We need a small XYZ manual positioning stage for photonics labs and instrument builders, who line up fibres, lenses and probes in crowded set-ups. Plan on 300 a year. They already own the actuators: plain 6.35 mm barrels, a ball tip and 12.7 mm of stroke. They want all of that stroke on every axis. The motor ones push 30 N at most, and someone will wind a hand one into an end stop, so allow 100 N there. Leaving the actuators out, keep it inside 60 x 60 mm and 95 mm tall wherever the axes stand, and under 200 g.

The level axes must take 20 N straight down. The upright one carries 8 N, with its centre up to 20 mm in front of the mounting face. People will set it in steps of about a micron, so no play and no backlash when the actuator reverses. Each axis must be able to hold its setting against 30 N, without the setting moving as you secure it. The axes should be square within 3 mrad, and come back to that after someone has taken the thing apart. Customers' plates have M2.5 or #4-40 tapped holes on a 28 x 14 mm rectangle. Their holders use #6-32 screws on a 6.35 mm grid, going in up to 4 mm.

It lives in room air and gets wiped with alcohol. A few will go into vacuum at 1e-6 mbar, with a different grease. We have the usual precision shop: CNC mills and lathes, saws, grinding and lapping, a laser, a press brake and small presses. Outside we can get castings, mouldings, extrusions, wire forms, springs, heat treatment, plating and catalogue hardware.

---

**Where the room and the loads go**

Each axis needs 12.7 mm of travel, a guide and a grip for an actuator, all inside 60 mm. The weights are small, but their levers are not: 8 N held 20 mm in front of an upright face tips every slide below it. The setting must follow the actuator to a micron, so friction matters as much as strength.

**A guide without play in 33 mm**

A dovetail is compact, but 20 N at a friction of 0.15 gives 3 N of drag before any play is taken out, and it would move in jerks. Leaf flexures have no friction. With 30 mm leaves, though, 6.35 mm of travel makes the table sink by 0.6 × 6.35² / 30 = 0.8 mm. I choose crossed rollers, which take load from every side.

The small catalogue size has 1.5 mm rollers and is 8.5 mm over a pair of rails. Two pairs, a 9.7 mm centre rib and two walls of about 3 mm make 33 mm. The next size, 12 mm a pair, would make the slide 40 mm wide and heavier, for loads that the small one already carries.

Each pair holds seven rollers at 3 mm pitch in a bought cage. Three rails bear on fixed shoulders. The fourth has a 0.2 mm gap behind it, and three M2 set screws push it inwards until the play is gone.

The rails are 440C at 58 HRC and the plates 6061-T6. Vees ground straight into steel plates would save screws, but the six plates hold about 24 cm³, so steel would add some 120 g. A slide is 12.7 mm thick: a 4 mm rail with 4.35 mm of plate below and above it.

**Three like slides, one on end**

A nested XY frame would be lower. Its outer frame must surround a 33 mm table, 12.7 mm of travel and two walls, about 52 mm, and the actuator's 14 mm grip takes it past 60. So I stack three like slides: two crossed, and the third upright on a gusseted bracket over the middle.

The upright actuator has to sit on top, because the level slides are below. If the base were fixed and the carriage carried the load, that actuator would push down and the return spring would have to lift 8 N. The spring has only 4.8 N at its longest. So the carriage is fixed to the bracket and the base moves, with the load on its outer face. Weight and spring then both press the tip home.

**Following the actuator back**

Each carriage has a hard 440C pad for the ball tip. Two extension springs beside the rails would widen each slide by about 9 mm, and any difference between their pulls would twist it. One compression spring in the centre rib does neither. Its axis is only 0.5 mm above the actuator's, so it hardly tips the slide.

The spring has 0.6 mm wire, 4.5 mm outside diameter and 24 active coils. Its rate is 70,000 × 0.6⁴ / (8 × 3.9³ × 24) = 0.80 N/mm. From 38 mm free it works between 32 and 18.9 mm, which gives 4.8 to 15.2 N.

The spring bears on a post screwed into the base's end. The post is also the far stop, and the actuator's mount is the near one. They allow 13.1 mm of travel, so a 12.7 mm actuator runs out first. Only the post's low toe touches the carriage, about 4.8 mm up, with the screw at 2.3 mm. The screw therefore sees 2.1 times the stop force.

**Holding a setting without moving it**

A screw pressed against the carriage would push hundreds of newtons sideways into the rollers. Instead, a 0.1 mm stainless foil is fixed to the carriage, and its slot runs past a #2-56 screw in the base. The screw pinches the foil flat on the base's edge. The foil is stiff along the travel and soft across it. At 0.2 N·m the screw pulls 0.2 / (0.2 × 0.00218) = 459 N, and friction of 0.15 on one face holds 69 N. Lands on the carriage keep the free foil 0.1 mm off the base.

**Square again after service**

Screws alone would leave the 3.1 mm stacking holes 0.6 mm of play, or about 19 mrad over their diagonal. Two 2 mm dowels in 2.02 mm holes square each of the three joints. At 28 mm spacing their play is 0.04 / 28 = 1.4 mrad.

**Gripping barrels and meeting the customer's plates**

The mount is stainless 303, with a 6.35 H7 bore 7.65 mm long and a #6-32 set screw from below. Two M2 × 16 screws hold it to the base. The base has four pockets on 28 × 14 mm for M2.5 or #4-40 heads, which lie under the moving rails, and nine #6-32 threads on the 6.35 mm grid. Small holes from the outer faces open the ends of the edge threads, so that they don't trap air in vacuum.

**Making 900 slides a year**

- Bases, carriages and brackets are milled from bar and black anodised. Castings would still need every seat milled. Each plate's outline and rail seats come from one set-up, and threads and seats are masked.
- Rails are sawn, milled and tapped soft, hardened through, then ground in matched sets of four. A groove at the vee's root clears the wheel's tip.
- Mounts and posts are milled from 303 and passivated. The mount's bore is reamed in the set-up that cuts its seating face.
- Pads are turned, hardened, ground and lapped.
- Foils are pierced, then blanked, and electropolished to take off the burrs.
- Springs are coiled with closed ends and stress relieved.
- Caged rollers, dowels, washers and all screws are bought.

**Order of assembly**

1. Bond the pad into the carriage and screw on the inner rails. Screw the outer rails to the base, the adjustable one just snug.
2. Lower the carriage in and fit the end screws at one end. Slide in the greased cages, then close the other end.
3. Set the preload and tighten the fourth rail.
4. Fit the mount. With the carriage against it, fit spring, post and post screw, then the foil and lock.
5. Dowel and screw the middle slide to the bottom one, pushing its carriage aside to reach each pocket. Add the bracket, then the upright slide, screwed on from behind.

**Check against the brief**

- Stroke: met, 13.1 mm between stops, if the barrel is clamped within a 0.4 mm window and the cages are centred. A crept cage can hold the table back near the end of its return.
- Footprint: met, 53.9 mm square over all travel (33.1 + 6.75 + 14).
- Height: met, 79.4 mm at mid travel and 86.2 mm at the top stop.
- Mass: met by estimate, about 170 g.
- 20 N level: met by estimate. Centred, with three rollers loaded in each row, it gives 20 / (6 × cos 45°) = 4.7 N a roller. With both level slides at their ends, one row of the bottom slide takes 10 + 20 × 6.75 / 18.2 = 17.4 N, and with the tilt along the travel the worst roller sees about 15 N. That is some 1,200 MPa, against the 4,000 MPa that hardened rollers and tracks bear at rest (ISO 76).
- 8 N upright: to be tested. The bottom slide sees the worst moment, 8 × 32.3 = 258 N·mm about its rollers at the end of its travel. I estimate 13 to 19 N on the worst roller, depending on how the rollers share it, and 1,100 to 1,300 MPa.
- 30 N actuators: to be tested with the heaviest motor actuator, even while the cages roll freely. Spring, load, moving weight and drag come to about 24 N on the upright axis, plus the actuator's own weight. The margin is thin: spring wire a sixth stiffer would add 15 / 6 = 2.5 N, which leaves 30 - 24 - 2.5 = 3.5 N for that weight and any further drag. It can be missed when a crept cage rests on its end screws: drag that beats the spring's 4.8 N brings the push to 24 + 4.8 + 2.5 = 31 N.
- 100 N on a stop: met for the screws by calculation. With the spring's 15 N added, the post screw sees (100 × 4.8 + 15 × 7.9) / 2.3 / 3.39 = 77 MPa and each mount screw, with the upright axis's 24 N added, 124 × 7.4 / 2.1 / 2 / 2.07 = 106 MPa, far below their yields of 450 and 600 MPa. The stop lies 2.6 mm below the push, so the rollers also take 260 N·mm, about as much as the upright load gives. The barrel's grip and the ball's mark on the pad are to be tested.
- Micron steps and no backlash: missed when a crept cage rests on its end screws, as the spring may then not bring the table back. Otherwise to be tested: while the cages roll freely, the spring exceeds the expected drag.
- Hold 30 N: to be tested. The calculation gives 69 N against 30 + 24 = 54 N on the upright axis with its actuator backed off, but friction below 54 / 459 = 0.12, as from a trace of grease, would miss it. The lock's torque and how its faces are kept clean must be settled before release. Shift on locking is to be tested.
- 3 mrad: dowel play uses 1.4. Hole positions and the bracket's squareness are to be tested.
- Customer's screws: met, on both patterns. On the upright face the bracket hides the lower two pockets, so a plate with tapped holes must be screwed on there before the slide joins the bracket.
- Room air and alcohol: met by anodised aluminium and stainless steel.
- Vacuum: not met yet. The rail-end threads and dowel holes are blind, and the acetal cages, adhesive and anodising give off gas. Vacuum copies need vents in those holes, bare plates, cages and adhesive that give off little gas, and a vacuum grease; none of these is chosen or drawn yet.

Some weak spots stay open. By estimate, a side push of about 50 N on the top mount reaches the limit of the vees, and more dents them. The buyer has yet to say whether users will push that hard; if so, the stage needs a guard, which isn't in the model. The level slides' set screws face the bench, so changing an actuator there means locking the slide and taking off its mount. The cages have no gear against creep. End screws stop them, and a full run of the slide centres them again, with a finger's help on the return. No finger reaches into a vacuum chamber, so cages with a gear against creep, and rails with teeth for it to run in, must replace these before release. The model still has cages without a gear and rails without teeth. Whether they can be had for 1.5 mm rollers, and what they add in drag and cost, has to be worked out. The rail ends are open to dust, and whether they need covers is also a question for the buyer.

design.py (build123d, millimetres) builds the pieces and their assembly, and ends with product, the parts list, where each made piece names the folder of its shop programs. Its other words: bodies: what moves as one, the first standing still; joins: how the copies of a body hold; joints: a tree, each at 0 in the pose drawn; flexible: thin and springy; stops: copies that meet at the end of a range; couples: gears, screws, belts and cables; springs: their two ends; order: each copy with the way it comes from, and how far; show: about six seconds of the product at work; stands: false if it is held, hung or bolted down; mounted: what a wall, door or bench holds; carries: the load of its use; yearly: how many are made in a year; spec: the ratings, loads, sizes and flows of such a product; aside: pushed off its place meanwhile.

FILE: design.py
"""Compact XYZ stage: three like crossed roller slides, each with a return spring, a foil lock and an actuator mount."""
from collections import namedtuple
from math import atan2, degrees, sqrt

from build123d import *


# Threads: major diameter, pitch, tap drill, clearance drill, countersink
Thread = namedtuple("Thread", "name d pitch drill clear sink")
M1_6 = Thread("M1.6", 1.6, 0.35, 1.25, 1.8, 1.8)
M2 = Thread("M2", 2, 0.4, 1.6, 2.4, 2.2)
M2_5 = Thread("M2.5", 2.5, 0.45, 2.05, 2.7, 3.1)
UNC2 = Thread("2-56 UNC", 2.18, 0.454, 1.8, 2.4, 2.6)
UNC6 = Thread("6-32 UNC", 3.51, 0.794, 2.75, 3.8, 4.7)


def grid(xs, ys):
    return [(x, y) for x in xs for y in ys]


def both(v):
    return (-v, v)


# A slide: x along the travel toward the mount, z up from the base's outer face
SIZE, HEIGHT, STROKE = 33, 12.7, 12.7
HALF, REACH = SIZE / 2, STROKE / 2
OVERRUN = 0.4  # an actuator ends its stroke short of the stop

# Crossed roller way, size 1.5
RAIL_L, RAIL_W, RAIL_H, PAIR_W = 30, 3.9, 4, 8.5
TRACK_Y, TRACK_Z = 9.1, HEIGHT / 2
RAIL_BACK = PAIR_W / 2
RAIL_FACE, RAIL_HOLE_Y = RAIL_BACK - RAIL_W, RAIL_BACK - 1.8
RAIL_HOLE_X = (-10, 0, 10)
END_Y = RAIL_FACE + RAIL_W / 2
END_TAP = (2.6, 3.2)  # depths of thread and drill
RAIL_CHAMFER = 0.2  # clears the corner of the seat
ROLLER_D, ROLLER_L, ROLLER_PITCH, ROLLERS = 1.5, 1.4, 3, 7
VEE_ROOT = ROLLER_D / sqrt(2)
GROOVE_W, GROOVE_Y = 0.4, 1.1  # clears the grinding wheel's tip and the rollers' edges
ROLLER_X = [(i - (ROLLERS - 1) / 2) * ROLLER_PITCH for i in range(ROLLERS)]
CAGE_L, CAGE_W, CAGE_T, CAGE_SPINE, CAGE_PLAY = 22, 3.75, 0.5, 1.3, 0.03
CAGE_REACH = (RAIL_L - CAGE_L) / 2
LEDGE_Z, SEAT_Z = TRACK_Z - RAIL_H / 2, TRACK_Z + RAIL_H / 2
RIB_Y, WALL_Y = TRACK_Y - RAIL_BACK, TRACK_Y + RAIL_BACK
RELIEF = 0.2  # each plate clears the other plate's rails

# Holes of both plates
CBORE_D, VENT_D = 4.4, 1.7
CBORE_DEPTH, VENT_DEPTH = 3.2, 2.6
CORNER, STACK_Y, PITCH = 14, 7, 6.35
FOIL_X, VENT_Y = 4.05, 10.6
VENTS = grid(both(FOIL_X), both(VENT_Y))  # over the ends of the edge threads
EDGE_TAP, LOCK_TAP = (4.6, 5.9), (5, 5.7)  # the lock's thread runs out into the rail screw's hole

# Two dowels, shut in between the corner holes, square each joint of the stack
DOWEL_HOLES = grid(both(CORNER), both(CORNER))
DOWEL_SLIP = 2.02
DOWEL_D, DOWEL_L, DOWEL_CHAMFER = 2, 5, 0.2
DOWEL_DEPTH, DOWEL_PILOT, DOWEL_SINK = 2.7, (1.8, 3.3), 2.2  # pilot: drill and its depth

# Actuator mount
MOUNT_W, MOUNT_L, MOUNT_FOOT, MOUNT_CHAMFER = 11.1, 14, 3.85, 3.2
BORE_D, BORE_Z = 6.35, 7.4  # H7 for the 1/4 in barrel of a fine screw, micrometer or motor actuator, sold apart
LEAD_IN = 0.2  # at the bores for actuator and spring
MOUNT_SCREW_Y, MOUNT_SCREW_Z = 3.2, 2.1
MOUNT_THREAD, MOUNT_TAP = M2._replace(clear=2.2), (5.7, 6.4)
MOUNT_SCREWS = grid(both(MOUNT_SCREW_Y), [MOUNT_SCREW_Z])
NOOK_R, NOOK_DEPTH, CLAMP_X = 2.1, 3, 8.8

# Base
BASE_H, FLOOR_Z = 8.25, LEDGE_Z - RELIEF
PRELOAD, PRELOAD_GAP = M2._replace(sink=3.1), 0.2
PRELOAD_HOLES = grid((-2 * PITCH, 0, 2 * PITCH), [TRACK_Z])
POCKET_D, POCKET_Z, STACK_D = 4.8, 1, 3.1  # for cap screws 4-40 (ASME B18.3) or M2.5 (ISO 4762), whose heads pass the outer rails
FLOOR_W = 2 * STACK_Y + POCKET_D
STACK_HOLES = grid(both(CORNER), both(STACK_Y))
MOUTH_W = 4.2  # narrower than its pocket, to leave a wall beside the mount screws' threads
MOUTHS = grid(both(HALF), both((FLOOR_W - MOUTH_W) / 2))
BASE_TAPS = grid((-PITCH, 0, PITCH), both(PITCH)) + grid((0, PITCH, 2 * PITCH), [0])
BASE_CBORES, MIDDLE_CBORES = (grid(xs, both(TRACK_Y + RAIL_HOLE_Y)) for xs in (RAIL_HOLE_X[::2], [0]))
MIDDLE_DEPTH = 1.3  # shallower, so that the lock's tap runs in solid metal behind the seat
BASE_VENTS = VENTS + grid([10.9], both(MOUNT_SCREW_Y))
LOCK_Z, FOIL_SCREW_IN = 2.8, 2.2
BASE_FOIL_HOLES = grid(both(FOIL_X), [FOIL_SCREW_IN])
NOTCH_W = 6.5

# Carriage
CARRIAGE_W, RIB_Z, WING_Z = 32.5, LEDGE_Z, SEAT_Z + RELIEF
LAND_L, FOIL_GAP = 13, 0.1  # lands hold the unlocked foil clear of the base's edge
LAND_Y = HALF + FOIL_GAP
ARCH_W, ARCH_Z, ARCH_DEPTH = 6.6, 7.9, 2.3
TUNNEL_W = 7
CARRIAGE_TAP_X = 5.1
CARRIAGE_TAPS = grid(both(CARRIAGE_TAP_X), both(PITCH)) + grid([0], both(2 * PITCH))
CARRIAGE_STACK_TAPS = grid(both(STACK_Y), both(CORNER))
CARRIAGE_CBORES = grid(RAIL_HOLE_X, both(TRACK_Y - RAIL_HOLE_Y))
FOIL_HOLES = grid(both(FOIL_X), [HEIGHT - FOIL_SCREW_IN])

# Thrust pad, spring post and return spring
PAD_D, PAD_T, PAD_CHAMFER = 6.3, 1.5, 0.15
PAD_SEAT_D, PAD_X = 6.4, HALF - ARCH_DEPTH - 1
POST_W, POST_L, POST_NOOK_W, POST_NOOK = 6.35, 6.35, 4.7, 3.6
POST_X = POST_L - HALF
POST_SCREW_Z, POST_TOE, POST_RELIEF = 2.3, 5.2, 0.3  # only the toe, close over the screw, meets the carriage
POST_THREAD, POST_TAP = M2_5._replace(sink=2.7), (6.2, -POST_X)  # vents into the base's centre hole
TUNNEL_X = POST_X + REACH + OVERRUN  # the tunnel's end stops on the post
SPRING_D, SPRING_WIRE, SPRING_COILS, SPRING_FREE = 4.5, 0.6, 24, 38
SPRING_BORE, SPRING_FROM, SPRING_TO = 4.8, POST_X - 4, 11.5  # bores in post and carriage guide the spring

# Foil lock
FOIL, FOIL_T, SLOT_L, SLOT_W = (18.3, 12.1, 2.5), 0.1, 13.3, 2.7
FOIL_LEAN = degrees(atan2(FOIL_GAP, HEIGHT - FOIL_SCREW_IN - LOCK_Z))  # locked, the foil bends across its gap; drawn straight
WASHER_D, WASHER_T = 4.75, 0.65

# Bracket: y back from its upright face, z up from its foot
BRACKET_W, BRACKET_D, BRACKET_H, BRACKET_TOP, BRACKET_HEEL, GUSSET_T = 31.75, 12.7, 30.6, 3.2, 6.35, 2.5
BRACKET_SIDE = [(0, 0), (BRACKET_D, 0), (BRACKET_D, BRACKET_HEEL), (BRACKET_TOP, BRACKET_H), (0, BRACKET_H)]
BRACKET_WALL, BRACKET_FOOT, BRACKET_R = 2.5, 4, 3.5
BRACKET_POCKETS = [(5, BRACKET_FOOT), (BRACKET_WALL, 12.5)]  # wall and bottom: the wall is thicker behind the dowels
BRACKET_Y, UPRIGHT_Z = CARRIAGE_W / 2 - BRACKET_D, 23.5
FOOT_HOLES = grid(both(STACK_Y), [CORNER - BRACKET_Y])
HEEL_HOLE = (0, 2 * PITCH - BRACKET_Y)
WALL_HOLES = grid(both(PITCH), [UPRIGHT_Z - CARRIAGE_TAP_X])
FOOT_DOWELS, WALL_DOWELS = grid(both(CORNER), [CORNER - BRACKET_Y]), grid(both(CORNER), [UPRIGHT_Z - CORNER])

# Bought screws, cold-worked stainless of 450 MPa yield (A4-80: 600): head diameter and height, key size or slot width
Screw = namedtuple("Screw", "kind thread length head_d head_h key")
SCREWS = {
    "Mount screw": Screw("ISO4762 M2x16 A4-80", M2, 16, 3.8, 2, 1.5),
    "Stacking screw": Screw("ISO4762 M2.5x5", M2_5, 5, 4.5, 2.5, 2),
    "Foot screw": Screw("ISO4762 M2.5x8", M2_5, 8, 4.5, 2.5, 2),
    "Heel screw": Screw("socket cap screw 6-32 x 5/16, ASME B18.3", UNC6, 7.9, 5.7, 3.5, 2.8),
    "Upright screw": Screw("socket cap screw 6-32 x 1/4, ASME B18.3", UNC6, 6.35, 5.7, 3.5, 2.8),
    "Post screw": Screw("ISO4762 M2.5x8", M2_5, 8, 4.5, 2.5, 2),
    "Lock screw": Screw("socket cap screw 2-56 x 3/16, ASME B18.3", UNC2, 4.76, 3.55, 2.2, 2),
    "Foil screw": Screw("button head socket screw 2-56 x 5/32, ASME B18.3", UNC2, 4, 4.15, 1.15, 1.3),
    "Rail screw": Screw("low head socket screw M2 x 4, black oxide", M2, 4, 3.8, 1.1, 1.3),
    "Middle rail screw": Screw("low head socket screw M2 x 6, black oxide", M2, 6, 3.8, 1.1, 1.3),
    "End screw": Screw("slotted rail end screw M1.6 x 2 with collar", M1_6, 2, 3.8, 1.2, 0.5),
    "Preload screw": Screw("ISO4026 M2x2.5", M2, 2.5, 0, 0, 0.9),
    "Actuator set screw": Screw("flat point socket set screw 6-32 x 1/8, ASME B18.3", UNC6, 3.2, 0, 0, 1.6),
}


def facing(axis, at, points):
    """Planes at the given points of the outer face that lies at x or y = at."""
    way = 1 if at > 0 else -1
    return [Plane((at, u, z), z_dir=(way, 0, 0)) if axis == "x" else Plane((u, at, z), z_dir=(0, way, 0)) for u, z in points]


def level(z, way, points):
    """Planes at the given points of a level face that looks up (1) or down (-1)."""
    return [Plane((x, y, z), z_dir=(0, 0, way)) for x, y in points]


def drilled(planes, d, depth):
    with Locations(*planes):
        Cylinder(d / 2, depth, align=(Align.CENTER, Align.CENTER, Align.MAX), mode=Mode.SUBTRACT)


def countersunk(planes, d):
    with Locations(*planes):
        Cone(0, d / 2, d / 2, align=(Align.CENTER, Align.CENTER, Align.MAX), mode=Mode.SUBTRACT)


def tapped(planes, thread, depth, drill_depth=None):
    drilled(planes, thread.d, depth)
    if drill_depth:
        drilled(planes, thread.drill, drill_depth)
    countersunk(planes, thread.sink)


def dowel_sockets(planes):
    drilled(planes, DOWEL_SLIP, DOWEL_DEPTH)
    drilled(planes, *DOWEL_PILOT)
    countersunk(planes, DOWEL_SINK)


def arch(x, width, centre_z):
    """A round-topped section across the travel, from z = 0 up."""
    with BuildSketch(Plane.YZ.offset(x)) as section:
        with BuildLine():
            sides = Polyline((-width / 2, centre_z), (-width / 2, 0), (width / 2, 0), (width / 2, centre_z))
            ThreePointArc(sides @ 1, (0, centre_z + width / 2), sides @ 0)
        make_face()
    return section.sketch


def make_base():
    with BuildPart() as base:
        with BuildSketch():
            Rectangle(SIZE, SIZE)
        extrude(amount=BASE_H)
        # Channel, with a ledge for each outer rail
        with BuildSketch(Plane.YZ):
            with Locations((PRELOAD_GAP / 2, LEDGE_Z)):
                Rectangle(2 * WALL_Y + PRELOAD_GAP, BASE_H, align=(Align.CENTER, Align.MIN))
            with Locations((0, FLOOR_Z)):
                Rectangle(FLOOR_W, BASE_H, align=(Align.CENTER, Align.MIN))
        extrude(amount=HALF, both=True, mode=Mode.SUBTRACT)
        # Screw pockets, open to the ends
        with BuildSketch(Plane.XY.offset(POCKET_Z)):
            with Locations(STACK_HOLES):
                Circle(POCKET_D / 2)
            with Locations(MOUTHS):
                Rectangle(2 * (HALF - CORNER), MOUTH_W)
        extrude(amount=BASE_H, mode=Mode.SUBTRACT)
        # Notch for the spring post
        with Locations((-HALF, 0)):
            Box(2 * POST_L, NOTCH_W, 2 * BASE_H, mode=Mode.SUBTRACT)
        # Outer face
        drilled(level(0, -1, STACK_HOLES), STACK_D, POCKET_Z)
        drilled(level(0, -1, BASE_CBORES), CBORE_D, CBORE_DEPTH)
        drilled(level(0, -1, MIDDLE_CBORES), CBORE_D, MIDDLE_DEPTH)
        drilled(level(0, -1, BASE_CBORES + MIDDLE_CBORES), M2.clear, LEDGE_Z)
        drilled(level(0, -1, BASE_VENTS), VENT_D, VENT_DEPTH)
        dowel_sockets(level(0, -1, DOWEL_HOLES))
        tapped(level(0, -1, BASE_TAPS), UNC6, FLOOR_Z)
        # Edges: the lock fits either side; the two holes beside its own are spare
        for y in both(HALF):
            tapped(facing("y", y, [(0, LOCK_Z)]), UNC2, *LOCK_TAP)
            tapped(facing("y", y, BASE_FOIL_HOLES), UNC2, *EDGE_TAP)
        tapped(facing("y", HALF, PRELOAD_HOLES), PRELOAD, HALF - WALL_Y)
        tapped(facing("x", HALF, MOUNT_SCREWS), MOUNT_THREAD, *MOUNT_TAP)
        tapped(facing("x", POST_X, [(0, POST_SCREW_Z)]), POST_THREAD, *POST_TAP)
    return base.part


def make_carriage():
    with BuildPart() as carriage:
        with BuildSketch(Plane.XY.offset(WING_Z)):
            Rectangle(SIZE, CARRIAGE_W)
            Rectangle(LAND_L, 2 * LAND_Y)
        extrude(amount=HEIGHT - WING_Z)
        # Seats and centre rib for the inner rails
        with BuildSketch(Plane.YZ):
            with Locations((0, WING_Z)):
                Rectangle(2 * (RIB_Y + RAIL_W), RELIEF, align=(Align.CENTER, Align.MAX))
                Rectangle(2 * RIB_Y, WING_Z - RIB_Z, align=(Align.CENTER, Align.MAX))
        extrude(amount=HALF, both=True)
        # Arch for the actuator's tip, and the pad's seat
        extrude(arch(HALF, ARCH_W, ARCH_Z), ARCH_DEPTH, dir=(-1, 0, 0), mode=Mode.SUBTRACT)
        drilled(facing("x", HALF, [(0, ARCH_Z)]), PAD_SEAT_D, HALF - PAD_X)
        # Tunnel for the post and bore for the spring
        extrude(arch(-HALF, TUNNEL_W, ARCH_Z), HALF + TUNNEL_X, dir=(1, 0, 0), mode=Mode.SUBTRACT)
        drilled(facing("x", -HALF, [(0, ARCH_Z)]), SPRING_BORE, HALF + SPRING_TO)
        countersunk(facing("x", TUNNEL_X, [(0, ARCH_Z)]), SPRING_BORE + 2 * LEAD_IN)
        # Top face
        drilled(level(HEIGHT, 1, CARRIAGE_CBORES), CBORE_D, CBORE_DEPTH)
        drilled(level(HEIGHT, 1, CARRIAGE_CBORES), M2.clear, HEIGHT)
        drilled(level(HEIGHT, 1, VENTS), VENT_D, VENT_DEPTH)
        dowel_sockets(level(HEIGHT, 1, DOWEL_HOLES))
        tapped(level(HEIGHT, 1, CARRIAGE_TAPS), UNC6, HEIGHT)
        tapped(level(HEIGHT, 1, CARRIAGE_STACK_TAPS), M2_5, HEIGHT)
        for y in both(LAND_Y):
            tapped(facing("y", y, FOIL_HOLES), UNC2, *EDGE_TAP)
    return carriage.part


def make_bracket():
    with BuildPart() as bracket:
        with BuildSketch(Plane.YZ):
            Polygon(*BRACKET_SIDE, align=None)
        extrude(amount=BRACKET_W / 2, both=True)
        # Stepped pocket between the gussets
        for wall, bottom in BRACKET_POCKETS:
            with BuildSketch(Plane.XZ.offset(-wall)):
                with Locations((0, bottom)):
                    RectangleRounded(BRACKET_W - 2 * GUSSET_T, 2 * BRACKET_H, BRACKET_R, align=(Align.CENTER, Align.MIN))
            extrude(amount=-BRACKET_D, mode=Mode.SUBTRACT)
        dowel_sockets(level(0, -1, FOOT_DOWELS) + facing("y", 0, WALL_DOWELS))
        drilled(level(0, -1, FOOT_HOLES), M2_5.clear, BRACKET_HEEL)
        drilled(level(0, -1, [HEEL_HOLE]), UNC6.clear, BRACKET_HEEL)
        drilled(facing("y", 0, WALL_HOLES), UNC6.clear, BRACKET_WALL)
    return bracket.part


def make_mount():
    with BuildPart() as mount:
        with BuildSketch(Plane.YZ.offset(REACH)) as head:
            Rectangle(MOUNT_W, HEIGHT, align=(Align.CENTER, Align.MIN))
            chamfer(head.vertices().group_by(Axis.Y)[-1], MOUNT_CHAMFER)
        extrude(amount=MOUNT_L - REACH)
        Box(REACH, MOUNT_W, MOUNT_FOOT, align=(Align.MIN, Align.CENTER, Align.MIN))
        # Corner reliefs for the screw heads
        with BuildSketch(Plane.YZ.offset(MOUNT_L)):
            with Locations(grid(both(MOUNT_W / 2), [0])):
                RectangleRounded(MOUNT_W - 2 * (MOUNT_SCREW_Y - NOOK_R), 2 * (MOUNT_SCREW_Z + NOOK_R), NOOK_R)
        extrude(amount=-NOOK_DEPTH, mode=Mode.SUBTRACT)
        drilled(facing("x", MOUNT_L, [(0, BORE_Z)]), BORE_D, MOUNT_L)
        countersunk(facing("x", MOUNT_L, [(0, BORE_Z)]), BORE_D + 2 * LEAD_IN)
        drilled(facing("x", MOUNT_L, MOUNT_SCREWS), MOUNT_THREAD.clear, MOUNT_L)
        tapped(level(0, -1, [(CLAMP_X, 0)]), UNC6, BORE_Z)
    return mount.part


def make_spring_post():
    with BuildPart() as post:
        extrude(arch(0, POST_W, ARCH_Z), POST_L, dir=(1, 0, 0))
        extrude(arch(0, POST_NOOK_W, POST_SCREW_Z), POST_NOOK, dir=(1, 0, 0), mode=Mode.SUBTRACT)
        with Locations((POST_L, 0, POST_TOE)):
            Box(POST_RELIEF, NOTCH_W, HEIGHT, align=(Align.MAX, Align.CENTER, Align.MIN), mode=Mode.SUBTRACT)
        drilled(facing("x", POST_L, [(0, POST_SCREW_Z)]), POST_THREAD.clear, POST_L)
        drilled(facing("x", POST_L, [(0, ARCH_Z)]), SPRING_BORE, POST_X - SPRING_FROM)  # spring seat
    return post.part


def make_rail():
    """The rollers run on the x axis; the rail lies toward +y and seats on its back and its +z face."""
    with BuildPart() as rail:
        with BuildSketch(Plane.YZ) as section:
            with Locations((RAIL_FACE, 0)):
                Rectangle(RAIL_W, RAIL_H, align=(Align.MIN, Align.CENTER))
            chamfer(section.vertices().group_by(Axis.X)[-1].sort_by(Axis.Y)[-1], RAIL_CHAMFER)
            Rectangle(ROLLER_D, ROLLER_D, rotation=45, mode=Mode.SUBTRACT)
            Rectangle(2 * GROOVE_Y, GROOVE_W, mode=Mode.SUBTRACT)
        extrude(amount=RAIL_L / 2, both=True)
        tapped(level(RAIL_H / 2, 1, grid(RAIL_HOLE_X, [RAIL_HOLE_Y])), M2, RAIL_H)
        for x in both(RAIL_L / 2):
            tapped(facing("x", x, [(END_Y, 0)]), M1_6, *END_TAP)
    return rail.part


def make_cage():
    """Bought with its rollers captive in crossed pockets; the spine fills the vees and stops on the end screws' collars."""
    with BuildPart() as cage:
        with BuildSketch(Plane.YZ):
            Rectangle(CAGE_T, CAGE_W)
            Rectangle(CAGE_SPINE, CAGE_SPINE, rotation=45)
        extrude(amount=CAGE_L / 2, both=True)
        with Locations([Pos(x, 0) * Rot(45 * (-1) ** i, 0, 0) for i, x in enumerate(ROLLER_X)]):
            Cylinder(ROLLER_D / 2 + CAGE_PLAY, ROLLER_L + 2 * CAGE_PLAY, mode=Mode.SUBTRACT)
    return cage.part


def make_foil():
    with BuildPart() as foil:
        with BuildSketch():
            with Locations((0, HEIGHT / 2)):
                RectangleRounded(*FOIL)
            with Locations((0, LOCK_Z)):
                SlotCenterToCenter(SLOT_L, SLOT_W, mode=Mode.SUBTRACT)
            with Locations(FOIL_HOLES):
                Circle(UNC2.clear / 2, mode=Mode.SUBTRACT)
        extrude(amount=FOIL_T)
    return foil.part


def make_thrust_pad():
    with BuildPart() as pad:
        with BuildSketch():
            Circle(PAD_D / 2)
        extrude(amount=PAD_T)
        chamfer(pad.edges().sort_by(Axis.Z)[0], PAD_CHAMFER)
    return pad.part


def tube(outer, inner, length):
    with BuildPart() as ring:
        with BuildSketch():
            Circle(outer / 2)
            Circle(inner / 2, mode=Mode.SUBTRACT)
        extrude(amount=length)
    return ring.part


def make_spring():
    return tube(SPRING_D, SPRING_D - 2 * SPRING_WIRE, SPRING_TO - SPRING_FROM)


def make_washer():
    return tube(WASHER_D, UNC2.clear, WASHER_T)


def make_roller():
    with BuildPart() as roller:
        Cylinder(ROLLER_D / 2, ROLLER_L)
    return roller.part


def make_dowel():
    with BuildPart() as dowel:
        Cylinder(DOWEL_D / 2, DOWEL_L, align=(Align.CENTER, Align.CENTER, Align.MIN))
        chamfer(dowel.edges().filter_by(GeomType.CIRCLE), DOWEL_CHAMFER)
    return dowel.part


def make_screw(name):
    s = SCREWS[name]
    r, h = s.head_d / 2, s.head_h
    with BuildPart() as screw:
        Cylinder(s.thread.d / 2, s.length, align=(Align.CENTER, Align.CENTER, Align.MAX))
        chamfer(screw.edges().sort_by(Axis.Z)[0], 0.6 * s.thread.pitch)
        if h:
            with BuildSketch(Plane.XZ):
                with BuildLine():
                    if "button" in s.kind:
                        rim = Polyline((r / 2, h), (0, h), (0, 0), (r, 0), (r, h / 5))
                        RadiusArc(rim @ 1, rim @ 0, -1.2 * r)
                    elif "collar" in s.kind:
                        Polyline((0, 0), (r, 0), (r, h / 3), (0.8 * r, h / 3), (0.8 * r, h), (0, h), close=True)
                    else:
                        Polyline((0, 0), (r, 0), (r, 0.94 * h), (r - 0.06 * h, h), (0, h), close=True)
                make_face()
            revolve()
        with BuildSketch(Plane.XY.offset(h)):
            if "slotted" in s.kind:
                Rectangle(s.head_d, s.key)
            else:
                RegularPolygon(s.key / 2, 6, major_radius=False)
        extrude(amount=-0.55 * (h or s.length), mode=Mode.SUBTRACT)
    return screw.part


# The slides in the stack, bottom first, and the edge that carries each lock
AXES = ("y", "x", "z")
BRACKET_AT = Pos(0, BRACKET_Y, 2 * HEIGHT)
SLIDES = [Rot(0, 0, -90), Pos(0, 0, HEIGHT), BRACKET_AT * Plane((0, -HEIGHT, UPRIGHT_Z), x_dir=(0, 0, 1), z_dir=(0, 1, 0)).location]
LOCKS = [slide * Rot(0, 0, turn) * Pos(0, -HALF) * Rot(90, 0, 0) for slide, turn in zip(SLIDES, (180, 0, 180))]
TRACKS = [Rot(0, 0, turn) * Pos(0, TRACK_Y, TRACK_Z) for turn in (0, 180)]
RAILS = [track * Rot(0, 180, 0) for track in TRACKS] + [track * Rot(0, 0, 180) for track in TRACKS]  # outer pair, inner pair
CROSSED = [Pos(x, y, TRACK_Z) * Rot(tilts[i % 2], 0, 0) for y, tilts in ((TRACK_Y, (45, -45)), (-TRACK_Y, (135, -135))) for i, x in enumerate(ROLLER_X)]
DOWELS = ([(-CORNER, -CORNER), (CORNER, CORNER)], grid(both(CORNER), [CORNER]), grid([-CORNER], both(CORNER)))  # on each carriage
ALONG, BACK = Rot(0, 90, 0), Rot(0, -90, 0)


def on_slides(part, *places):
    return [slide * place * part for slide in SLIDES for place in places]


def on_locks(part, *places):
    return [lock * place * part for lock in LOCKS for place in places]


if __name__ == "__main__":
    screw = {name: make_screw(name) for name in SCREWS}
    rail_screws = [seat.location for seat in level(CBORE_DEPTH, -1, BASE_CBORES) + level(HEIGHT - CBORE_DEPTH, 1, CARRIAGE_CBORES)]
    end_screws = [Pos(x, (rail * Pos(0, END_Y)).position.Y, TRACK_Z) * turn for x, turn in zip(both(RAIL_L / 2), (BACK, ALONG)) for rail in RAILS]
    clamp_z = BORE_Z - BORE_D / 2 - SCREWS["Actuator set screw"].length
    preload_y = WALL_Y + SCREWS["Preload screw"].length
    assembly = Compound(children=[
        *on_slides(make_base(), Pos()),  # Base
        *on_slides(make_carriage(), Pos()),  # Carriage
        BRACKET_AT * make_bracket(),  # Bracket-1
        *on_slides(make_rail(), *RAILS),  # Rail
        *on_slides(screw["Rail screw"], *rail_screws),  # Rail screw
        *on_slides(screw["Middle rail screw"], *[seat.location for seat in level(MIDDLE_DEPTH, -1, MIDDLE_CBORES)]),  # Middle rail screw
        *on_slides(screw["End screw"], *end_screws),  # End screw
        *on_slides(screw["Preload screw"], *[Pos(x, preload_y, z) * Rot(-90, 0, 0) for x, z in PRELOAD_HOLES]),  # Preload screw
        *on_slides(make_cage(), *TRACKS),  # Cage
        *on_slides(make_roller(), *CROSSED),  # Roller
        *on_slides(make_thrust_pad(), Pos(PAD_X, 0, ARCH_Z) * ALONG),  # Thrust pad
        *on_slides(make_spring(), Pos(SPRING_FROM, 0, ARCH_Z) * ALONG),  # Spring
        *on_slides(make_spring_post(), Pos(-HALF, 0)),  # Spring post
        *on_slides(screw["Post screw"], Pos(POST_NOOK - HALF, 0, POST_SCREW_Z) * BACK),  # Post screw
        *on_slides(make_mount(), Pos(HALF, 0)),  # Mount
        *on_slides(screw["Mount screw"], *[Pos(HALF + MOUNT_L - NOOK_DEPTH, y, z) * ALONG for y, z in MOUNT_SCREWS]),  # Mount screw
        *on_slides(screw["Actuator set screw"], Pos(HALF + CLAMP_X, 0, clamp_z) * Rot(180, 0, 0)),  # Actuator set screw
        *on_locks(make_foil(), Pos(0, LOCK_Z) * Rot(FOIL_LEAN, 0, 0) * Pos(0, -LOCK_Z)),  # Foil
        *on_locks(screw["Foil screw"], *[Pos(x, z, FOIL_GAP + FOIL_T) for x, z in FOIL_HOLES]),  # Foil screw
        *on_locks(make_washer(), *[Pos(0, LOCK_Z, FOIL_T + i * WASHER_T) for i in range(2)]),  # Washer
        *on_locks(screw["Lock screw"], Pos(0, LOCK_Z, FOIL_T + 2 * WASHER_T)),  # Lock screw
        *[slide * Pos(x, y, HEIGHT - DOWEL_L / 2) * make_dowel() for slide, pair in zip(SLIDES, DOWELS) for x, y in pair],  # Dowel
        *[Pos(side * CORNER, side * STACK_Y, HEIGHT + POCKET_Z) * screw["Stacking screw"] for side in both(1)],  # Stacking screw
        *[BRACKET_AT * Pos(x, y, BRACKET_FOOT) * screw["Foot screw"] for x, y in FOOT_HOLES],  # Foot screw
        BRACKET_AT * Pos(*HEEL_HOLE, BRACKET_FOOT) * screw["Heel screw"],  # Heel screw-1
        *[BRACKET_AT * Pos(x, BRACKET_WALL, z) * Rot(-90, 0, 0) * screw["Upright screw"] for x, z in WALL_HOLES],  # Upright screw
    ])

PER_SLIDE = {"Rail": 4, "Rail screw": 10, "Middle rail screw": 2, "End screw": 8, "Preload screw": 3, "Cage": 2, "Roller": 2 * ROLLERS,
             "Mount screw": 2, "Foil screw": 2, "Washer": 2, "Dowel": 2}


def of(k, piece, which=None):
    """The copies of a piece on slide k, or some of them."""
    count = PER_SLIDE.get(piece, 1)
    return [f"{piece}-{k * count + i + 1}" for i in which or range(count)]


def each(k, *pieces):
    return [copy for piece in pieces for copy in of(k, piece)]


def base_side(k):
    return (each(k, "Base", "Middle rail screw", "Preload screw", "Spring post", "Post screw", "Mount", "Mount screw", "Actuator set screw", "Washer")
            + of(k, "Rail", (0, 1)) + of(k, "Rail screw", range(4)) + of(k, "End screw", (0, 1, 4, 5)))


def carriage_side(k):
    return (each(k, "Carriage", "Dowel", "Thrust pad", "Foil", "Foil screw")
            + of(k, "Rail", (2, 3)) + of(k, "Rail screw", range(4, 10)) + of(k, "End screw", (2, 3, 6, 7)))


def point(place, *xyz):
    return [round(v, 3) for v in (place * Pos(*xyz)).position]


def way(place, *xyz):
    return point(Rot(*place.orientation), *xyz)


def put(copies, place, *xyz, travel=20):
    return {"put": copies, "from": way(place, *xyz), "travel": travel}


def slide_steps(k):
    """One slide is built on the bench: the carriage, then the rest on the base."""
    # The adjustable rail's screws are tightened after the preload is set
    # Post and mount are tightened on a surface plate, flush with the base's outer face
    s, lock, axis = SLIDES[k], LOCKS[k], AXES[k]
    return [
        {"group": f"{axis} carriage", "steps": [
            {"put": of(k, "Carriage")}, put(of(k, "Thrust pad"), s, 1, 0, 0),
            put(of(k, "Rail", (2, 3)), s, 0, 0, -1), put(of(k, "Rail screw", range(4, 10)), s, 0, 0, 1)]},
        {"group": f"{axis} slide", "steps": [
            {"put": of(k, "Base")}, put(of(k, "Rail", (0, 1)), s, 0, 0, 1), put(of(k, "Rail screw", range(4)) + of(k, "Middle rail screw"), s, 0, 0, -1),
            put([f"@{axis} carriage"], s, 0, 0, 1), put(of(k, "End screw", range(4)), s, -1, 0, 0),
            *[put(of(k, "Cage", [i]) + of(k, "Roller", range(i * ROLLERS, (i + 1) * ROLLERS)), s, 1, 0, 0, travel=40) for i in range(2)],
            put(of(k, "End screw", range(4, 8)), s, 1, 0, 0), put(of(k, "Preload screw"), s, 0, 1, 0),
            put(of(k, "Mount"), s, 1, 0, 0), put(of(k, "Mount screw"), s, 1, 0, 0), put(of(k, "Actuator set screw"), s, 0, 0, -1),
            *[put(of(k, piece), s, -1, 0, 0, travel=40) for piece in ("Spring", "Spring post", "Post screw")],
            *[put([copy], lock, 0, 0, 1) for copy in each(k, "Foil", "Foil screw", "Washer", "Lock screw")]]},
    ]


def pushed_aside(k, by):
    """Slide k unlocked and run along its travel, to uncover a screw pocket."""
    return {**{copy: way(SLIDES[k], by, 0, 0) for copy in carriage_side(k)},
            **{copy: way(SLIDES[k], by / 2, 0, 0) for copy in each(k, "Cage", "Roller")}}


FOOT_SCREWS, UPRIGHT_SCREWS = ["Foot screw-1", "Foot screw-2", "Heel screw-1"], ["Upright screw-1", "Upright screw-2"]
STACK = ("frame", "y table", "x table", "z table")
BASE_BODY, CARRIAGE_BODY = ("frame", "y table", "z table"), ("y table", "x table", "x table")
DRIVEN = ([0, 1, 0], [-1, 0, 0], [0, 0, 1])  # the way an actuator moves each table
CAGED_ROLLERS = f"crossed roller way cage, size {ROLLER_D}, with {ROLLERS} captive hardened rollers at {ROLLER_PITCH} pitch"
UNLOCK = 180  # half a turn frees the foil
LOCK_OUT = round(360 * (SCREWS["Lock screw"].length - FOIL_T - 2 * WASHER_T) / UNC2.pitch)


def joints(k):
    a = AXES[k]
    along = {"type": "slide", "on": STACK[k], "at": point(SLIDES[k], 0, 0, TRACK_Z), "axis": DRIVEN[k]}
    # The lock screw pinches the foil on the base; unlocked, a table rests on its actuator's tip or springs to the mount
    yield {"name": a, "moves": STACK[k + 1], **along, "range": [-REACH, REACH + OVERRUN], "after": {f"{a} lock": UNLOCK}, "holds_by": each(k, "Foil", "Base")}
    yield {"name": f"{a} lock", "type": "screw", "on": BASE_BODY[k], "moves": f"{a} lock screw", "at": point(LOCKS[k], 0, LOCK_Z, 0),
           "axis": way(LOCKS[k], 0, 0, 1), "pitch": UNC2.pitch, "range": [0, LOCK_OUT], "comes_out": True}
    for cage in of(k, "Cage"):
        yield {"name": cage.lower(), "moves": cage.lower(), **along, "range": both(CAGE_REACH)}
    for i, (roller, place) in enumerate(zip(of(k, "Roller"), CROSSED)):
        yield {"name": roller.lower(), "type": "hinge", "on": of(k, "Cage")[i // ROLLERS].lower(), "moves": roller.lower(),
               "at": point(SLIDES[k] * place, 0, 0, 0), "axis": way(SLIDES[k] * place, 0, 0, -1)}


def rolling(k):
    """The moving rails turn the rollers; these roll on the still rails and take the cages half as far."""
    outer, inner = of(k, "Rail", (0, 1)), of(k, "Rail", (2, 3))
    still, moving = (outer, inner) if BASE_BODY[k] == STACK[k] else (inner, outer)
    rolls = {"drive": AXES[k], "friction": True, "planet": True}
    for i, roller in enumerate(of(k, "Roller")):
        yield {"follows": roller.lower(), **rolls, "ratio": degrees(1 / ROLLER_D), "between": [roller, moving[i // ROLLERS]]}
    for i, cage in enumerate(of(k, "Cage")):
        yield {"follows": cage.lower(), **rolls, "ratio": 0.5, "between": [of(k, "Roller")[i * ROLLERS], still[i]]}


def cage_stops(k):
    """A cage that has crept meets the end screws of its still rail."""
    screws = (4, 0) if BASE_BODY[k] == STACK[k] else (2, 6)
    return [{"joint": cage.lower(), "at": at, "between": [cage, *of(k, "End screw", [screw + i])]}
            for i, cage in enumerate(of(k, "Cage")) for at, screw in zip(both(CAGE_REACH), screws)]


product = {
    "name": "Compact XYZ crossed roller stage",
    "yearly": 300,
    "pieces": {
        "Base": {"folder": "base", "material": "aluminium 6061-T6", "finish": "black anodised aluminium"},
        "Carriage": {"folder": "carriage", "material": "aluminium 6061-T6", "finish": "black anodised aluminium"},
        "Bracket": {"folder": "bracket", "material": "aluminium 6061-T6", "finish": "black anodised aluminium"},
        "Mount": {"folder": "mount", "material": "stainless steel 303", "finish": "stainless steel"},
        "Spring post": {"folder": "spring_post", "material": "stainless steel 303", "finish": "stainless steel"},
        "Rail": {"folder": "rail", "material": "stainless steel 440C", "finish": "stainless steel"},
        "Thrust pad": {"folder": "thrust_pad", "material": "stainless steel 440C", "finish": "stainless steel"},
        "Foil": {"folder": "foil", "material": "stainless spring steel 301", "finish": "stainless steel", "flexible": True},
        "Spring": {"folder": "spring", "material": "stainless spring steel 301", "finish": "stainless steel"},
        "Cage": {"bought": CAGED_ROLLERS, "material": "acetal (POM)", "finish": "light grey plastic"},
        "Roller": {"bought": CAGED_ROLLERS, "material": "stainless steel 440C", "finish": "stainless steel"},
        "Dowel": {"bought": f"ISO2338 {DOWEL_D}x{DOWEL_L}", "material": "stainless steel 303", "finish": "stainless steel"},
        "Washer": {"bought": "flat washer No. 2, 2.4 x 4.75 x 0.65", "material": "stainless steel 304", "finish": "stainless steel"},
        **{name: {"bought": s.kind, "material": "stainless steel 316" if "A4" in s.kind else "stainless steel 304",
                  "finish": "blackened steel" if name in ("Rail screw", "Middle rail screw", "Preload screw") else "stainless steel",
                  "threads": [{"male": True, "d": s.thread.d, "pitch": s.thread.pitch, "from": [0, 0, 0], "to": [0, 0, -s.length]}]}
           for name, s in SCREWS.items()},
    },
    # Preload and actuator set screws turn when they are set, and each spring lies between two bodies
    "bodies": {
        "frame": base_side(0),
        "y table": carriage_side(0) + base_side(1) + ["Spring-1", "Stacking screw-1", "Stacking screw-2"],
        "x table": carriage_side(1) + carriage_side(2) + ["Spring-2", "Spring-3", "Bracket-1"] + FOOT_SCREWS + UPRIGHT_SCREWS,
        "z table": base_side(2),
        **{copy.lower(): [copy] for k in range(3) for copy in each(k, "Cage", "Roller")},
        **{f"{a} lock screw": of(k, "Lock screw") for k, a in enumerate(AXES)},
    },
    "joints": [joint for k in range(3) for joint in joints(k)],
    "couples": [couple for k in range(3) for couple in rolling(k)],
    "stops": [{"joint": a, "at": at, "between": each(k, "Carriage", piece)}
              for k, a in enumerate(AXES) for at, piece in ((-REACH, "Mount"), (REACH + OVERRUN, "Spring post"))]
             + [stop for k in range(3) for stop in cage_stops(k)],
    "joins": [each(k, "Thrust pad", "Carriage") + ["glue"] for k in range(3)],
    "springs": [{"copy": f"Spring-{k + 1}", "from": [BASE_BODY[k], point(slide, SPRING_FROM, 0, ARCH_Z)],
                 "to": [CARRIAGE_BODY[k], point(slide, SPRING_TO, 0, ARCH_Z)]} for k, slide in enumerate(SLIDES)],
    "order": [
        *slide_steps(0), *slide_steps(1), *slide_steps(2),
        {"put": ["@y slide"]},
        {"put": of(0, "Dowel"), "from": [0, 0, 1], "travel": 20},
        {"put": ["@x slide"], "from": [0, 0, 1], "travel": 20},
        {"put": ["Stacking screw-1"], "from": [0, 0, 1], "travel": 20, "aside": pushed_aside(1, REACH)},
        {"put": ["Stacking screw-2"], "from": [0, 0, 1], "travel": 20, "aside": pushed_aside(1, -REACH)},
        {"put": of(1, "Dowel"), "from": [0, 0, 1], "travel": 20},
        {"put": ["Bracket-1"], "from": [0, 0, 1], "travel": 20},
        {"put": FOOT_SCREWS, "from": [0, 0, 1], "travel": 40},
        {"put": of(2, "Dowel"), "from": [0, -1, 0], "travel": 20},
        {"put": ["@z slide"], "from": [0, -1, 0], "travel": 40},
        {"put": UPRIGHT_SCREWS, "from": [0, 1, 0], "travel": 20},
    ],
    "show": [
        {"move": {f"{a} lock": UNLOCK for a in AXES}, "seconds": 0.6},
        *[{"move": {a: REACH}, "seconds": 0.9} for a in AXES],
        {"move": {a: -REACH for a in AXES}, "seconds": 1.4},
        {"move": {a: 0 for a in AXES}, "seconds": 0.8},
        {"move": {f"{a} lock": 0 for a in AXES}, "seconds": 0.6},
    ],
    "carries": [{"on": ["Base-3"], "newtons": 9}],
    "stands": False,
    "mounted": ["Base-1"],  # the level slides' set screws face the bench: to change an actuator, lock the slide and unscrew its mount
    "spec": {
        "size": [LAND_Y + HALF + MOUNT_L] * 2 + [2 * HEIGHT + UPRIGHT_Z + HALF + MOUNT_L], "grams": 170, "range_c": [10, 40],
        # Fingers turn an actuator, whose tip pushes the pad
        "work": [{"drive": a, "by": "finger", "out": a, "travel": STROKE} for a in AXES],
        "loads": [{"on": "Carriage-2", "newtons": 22, "way": [0, 0, -1]}, {"on": "Base-3", "newtons": 9, "way": [0, 0, -1]}],
        "mates": [*[[f"Mount-{k + 1}", "actuator barrel 6.35", point(slide, HALF + MOUNT_L, 0, BORE_Z), way(slide, 1, 0, 0)] for k, slide in enumerate(SLIDES)],
                  ["Base-1", "6-32 UNC"], ["Base-3", "6-32 UNC"]],  # screws may enter 4 deep
    },
}
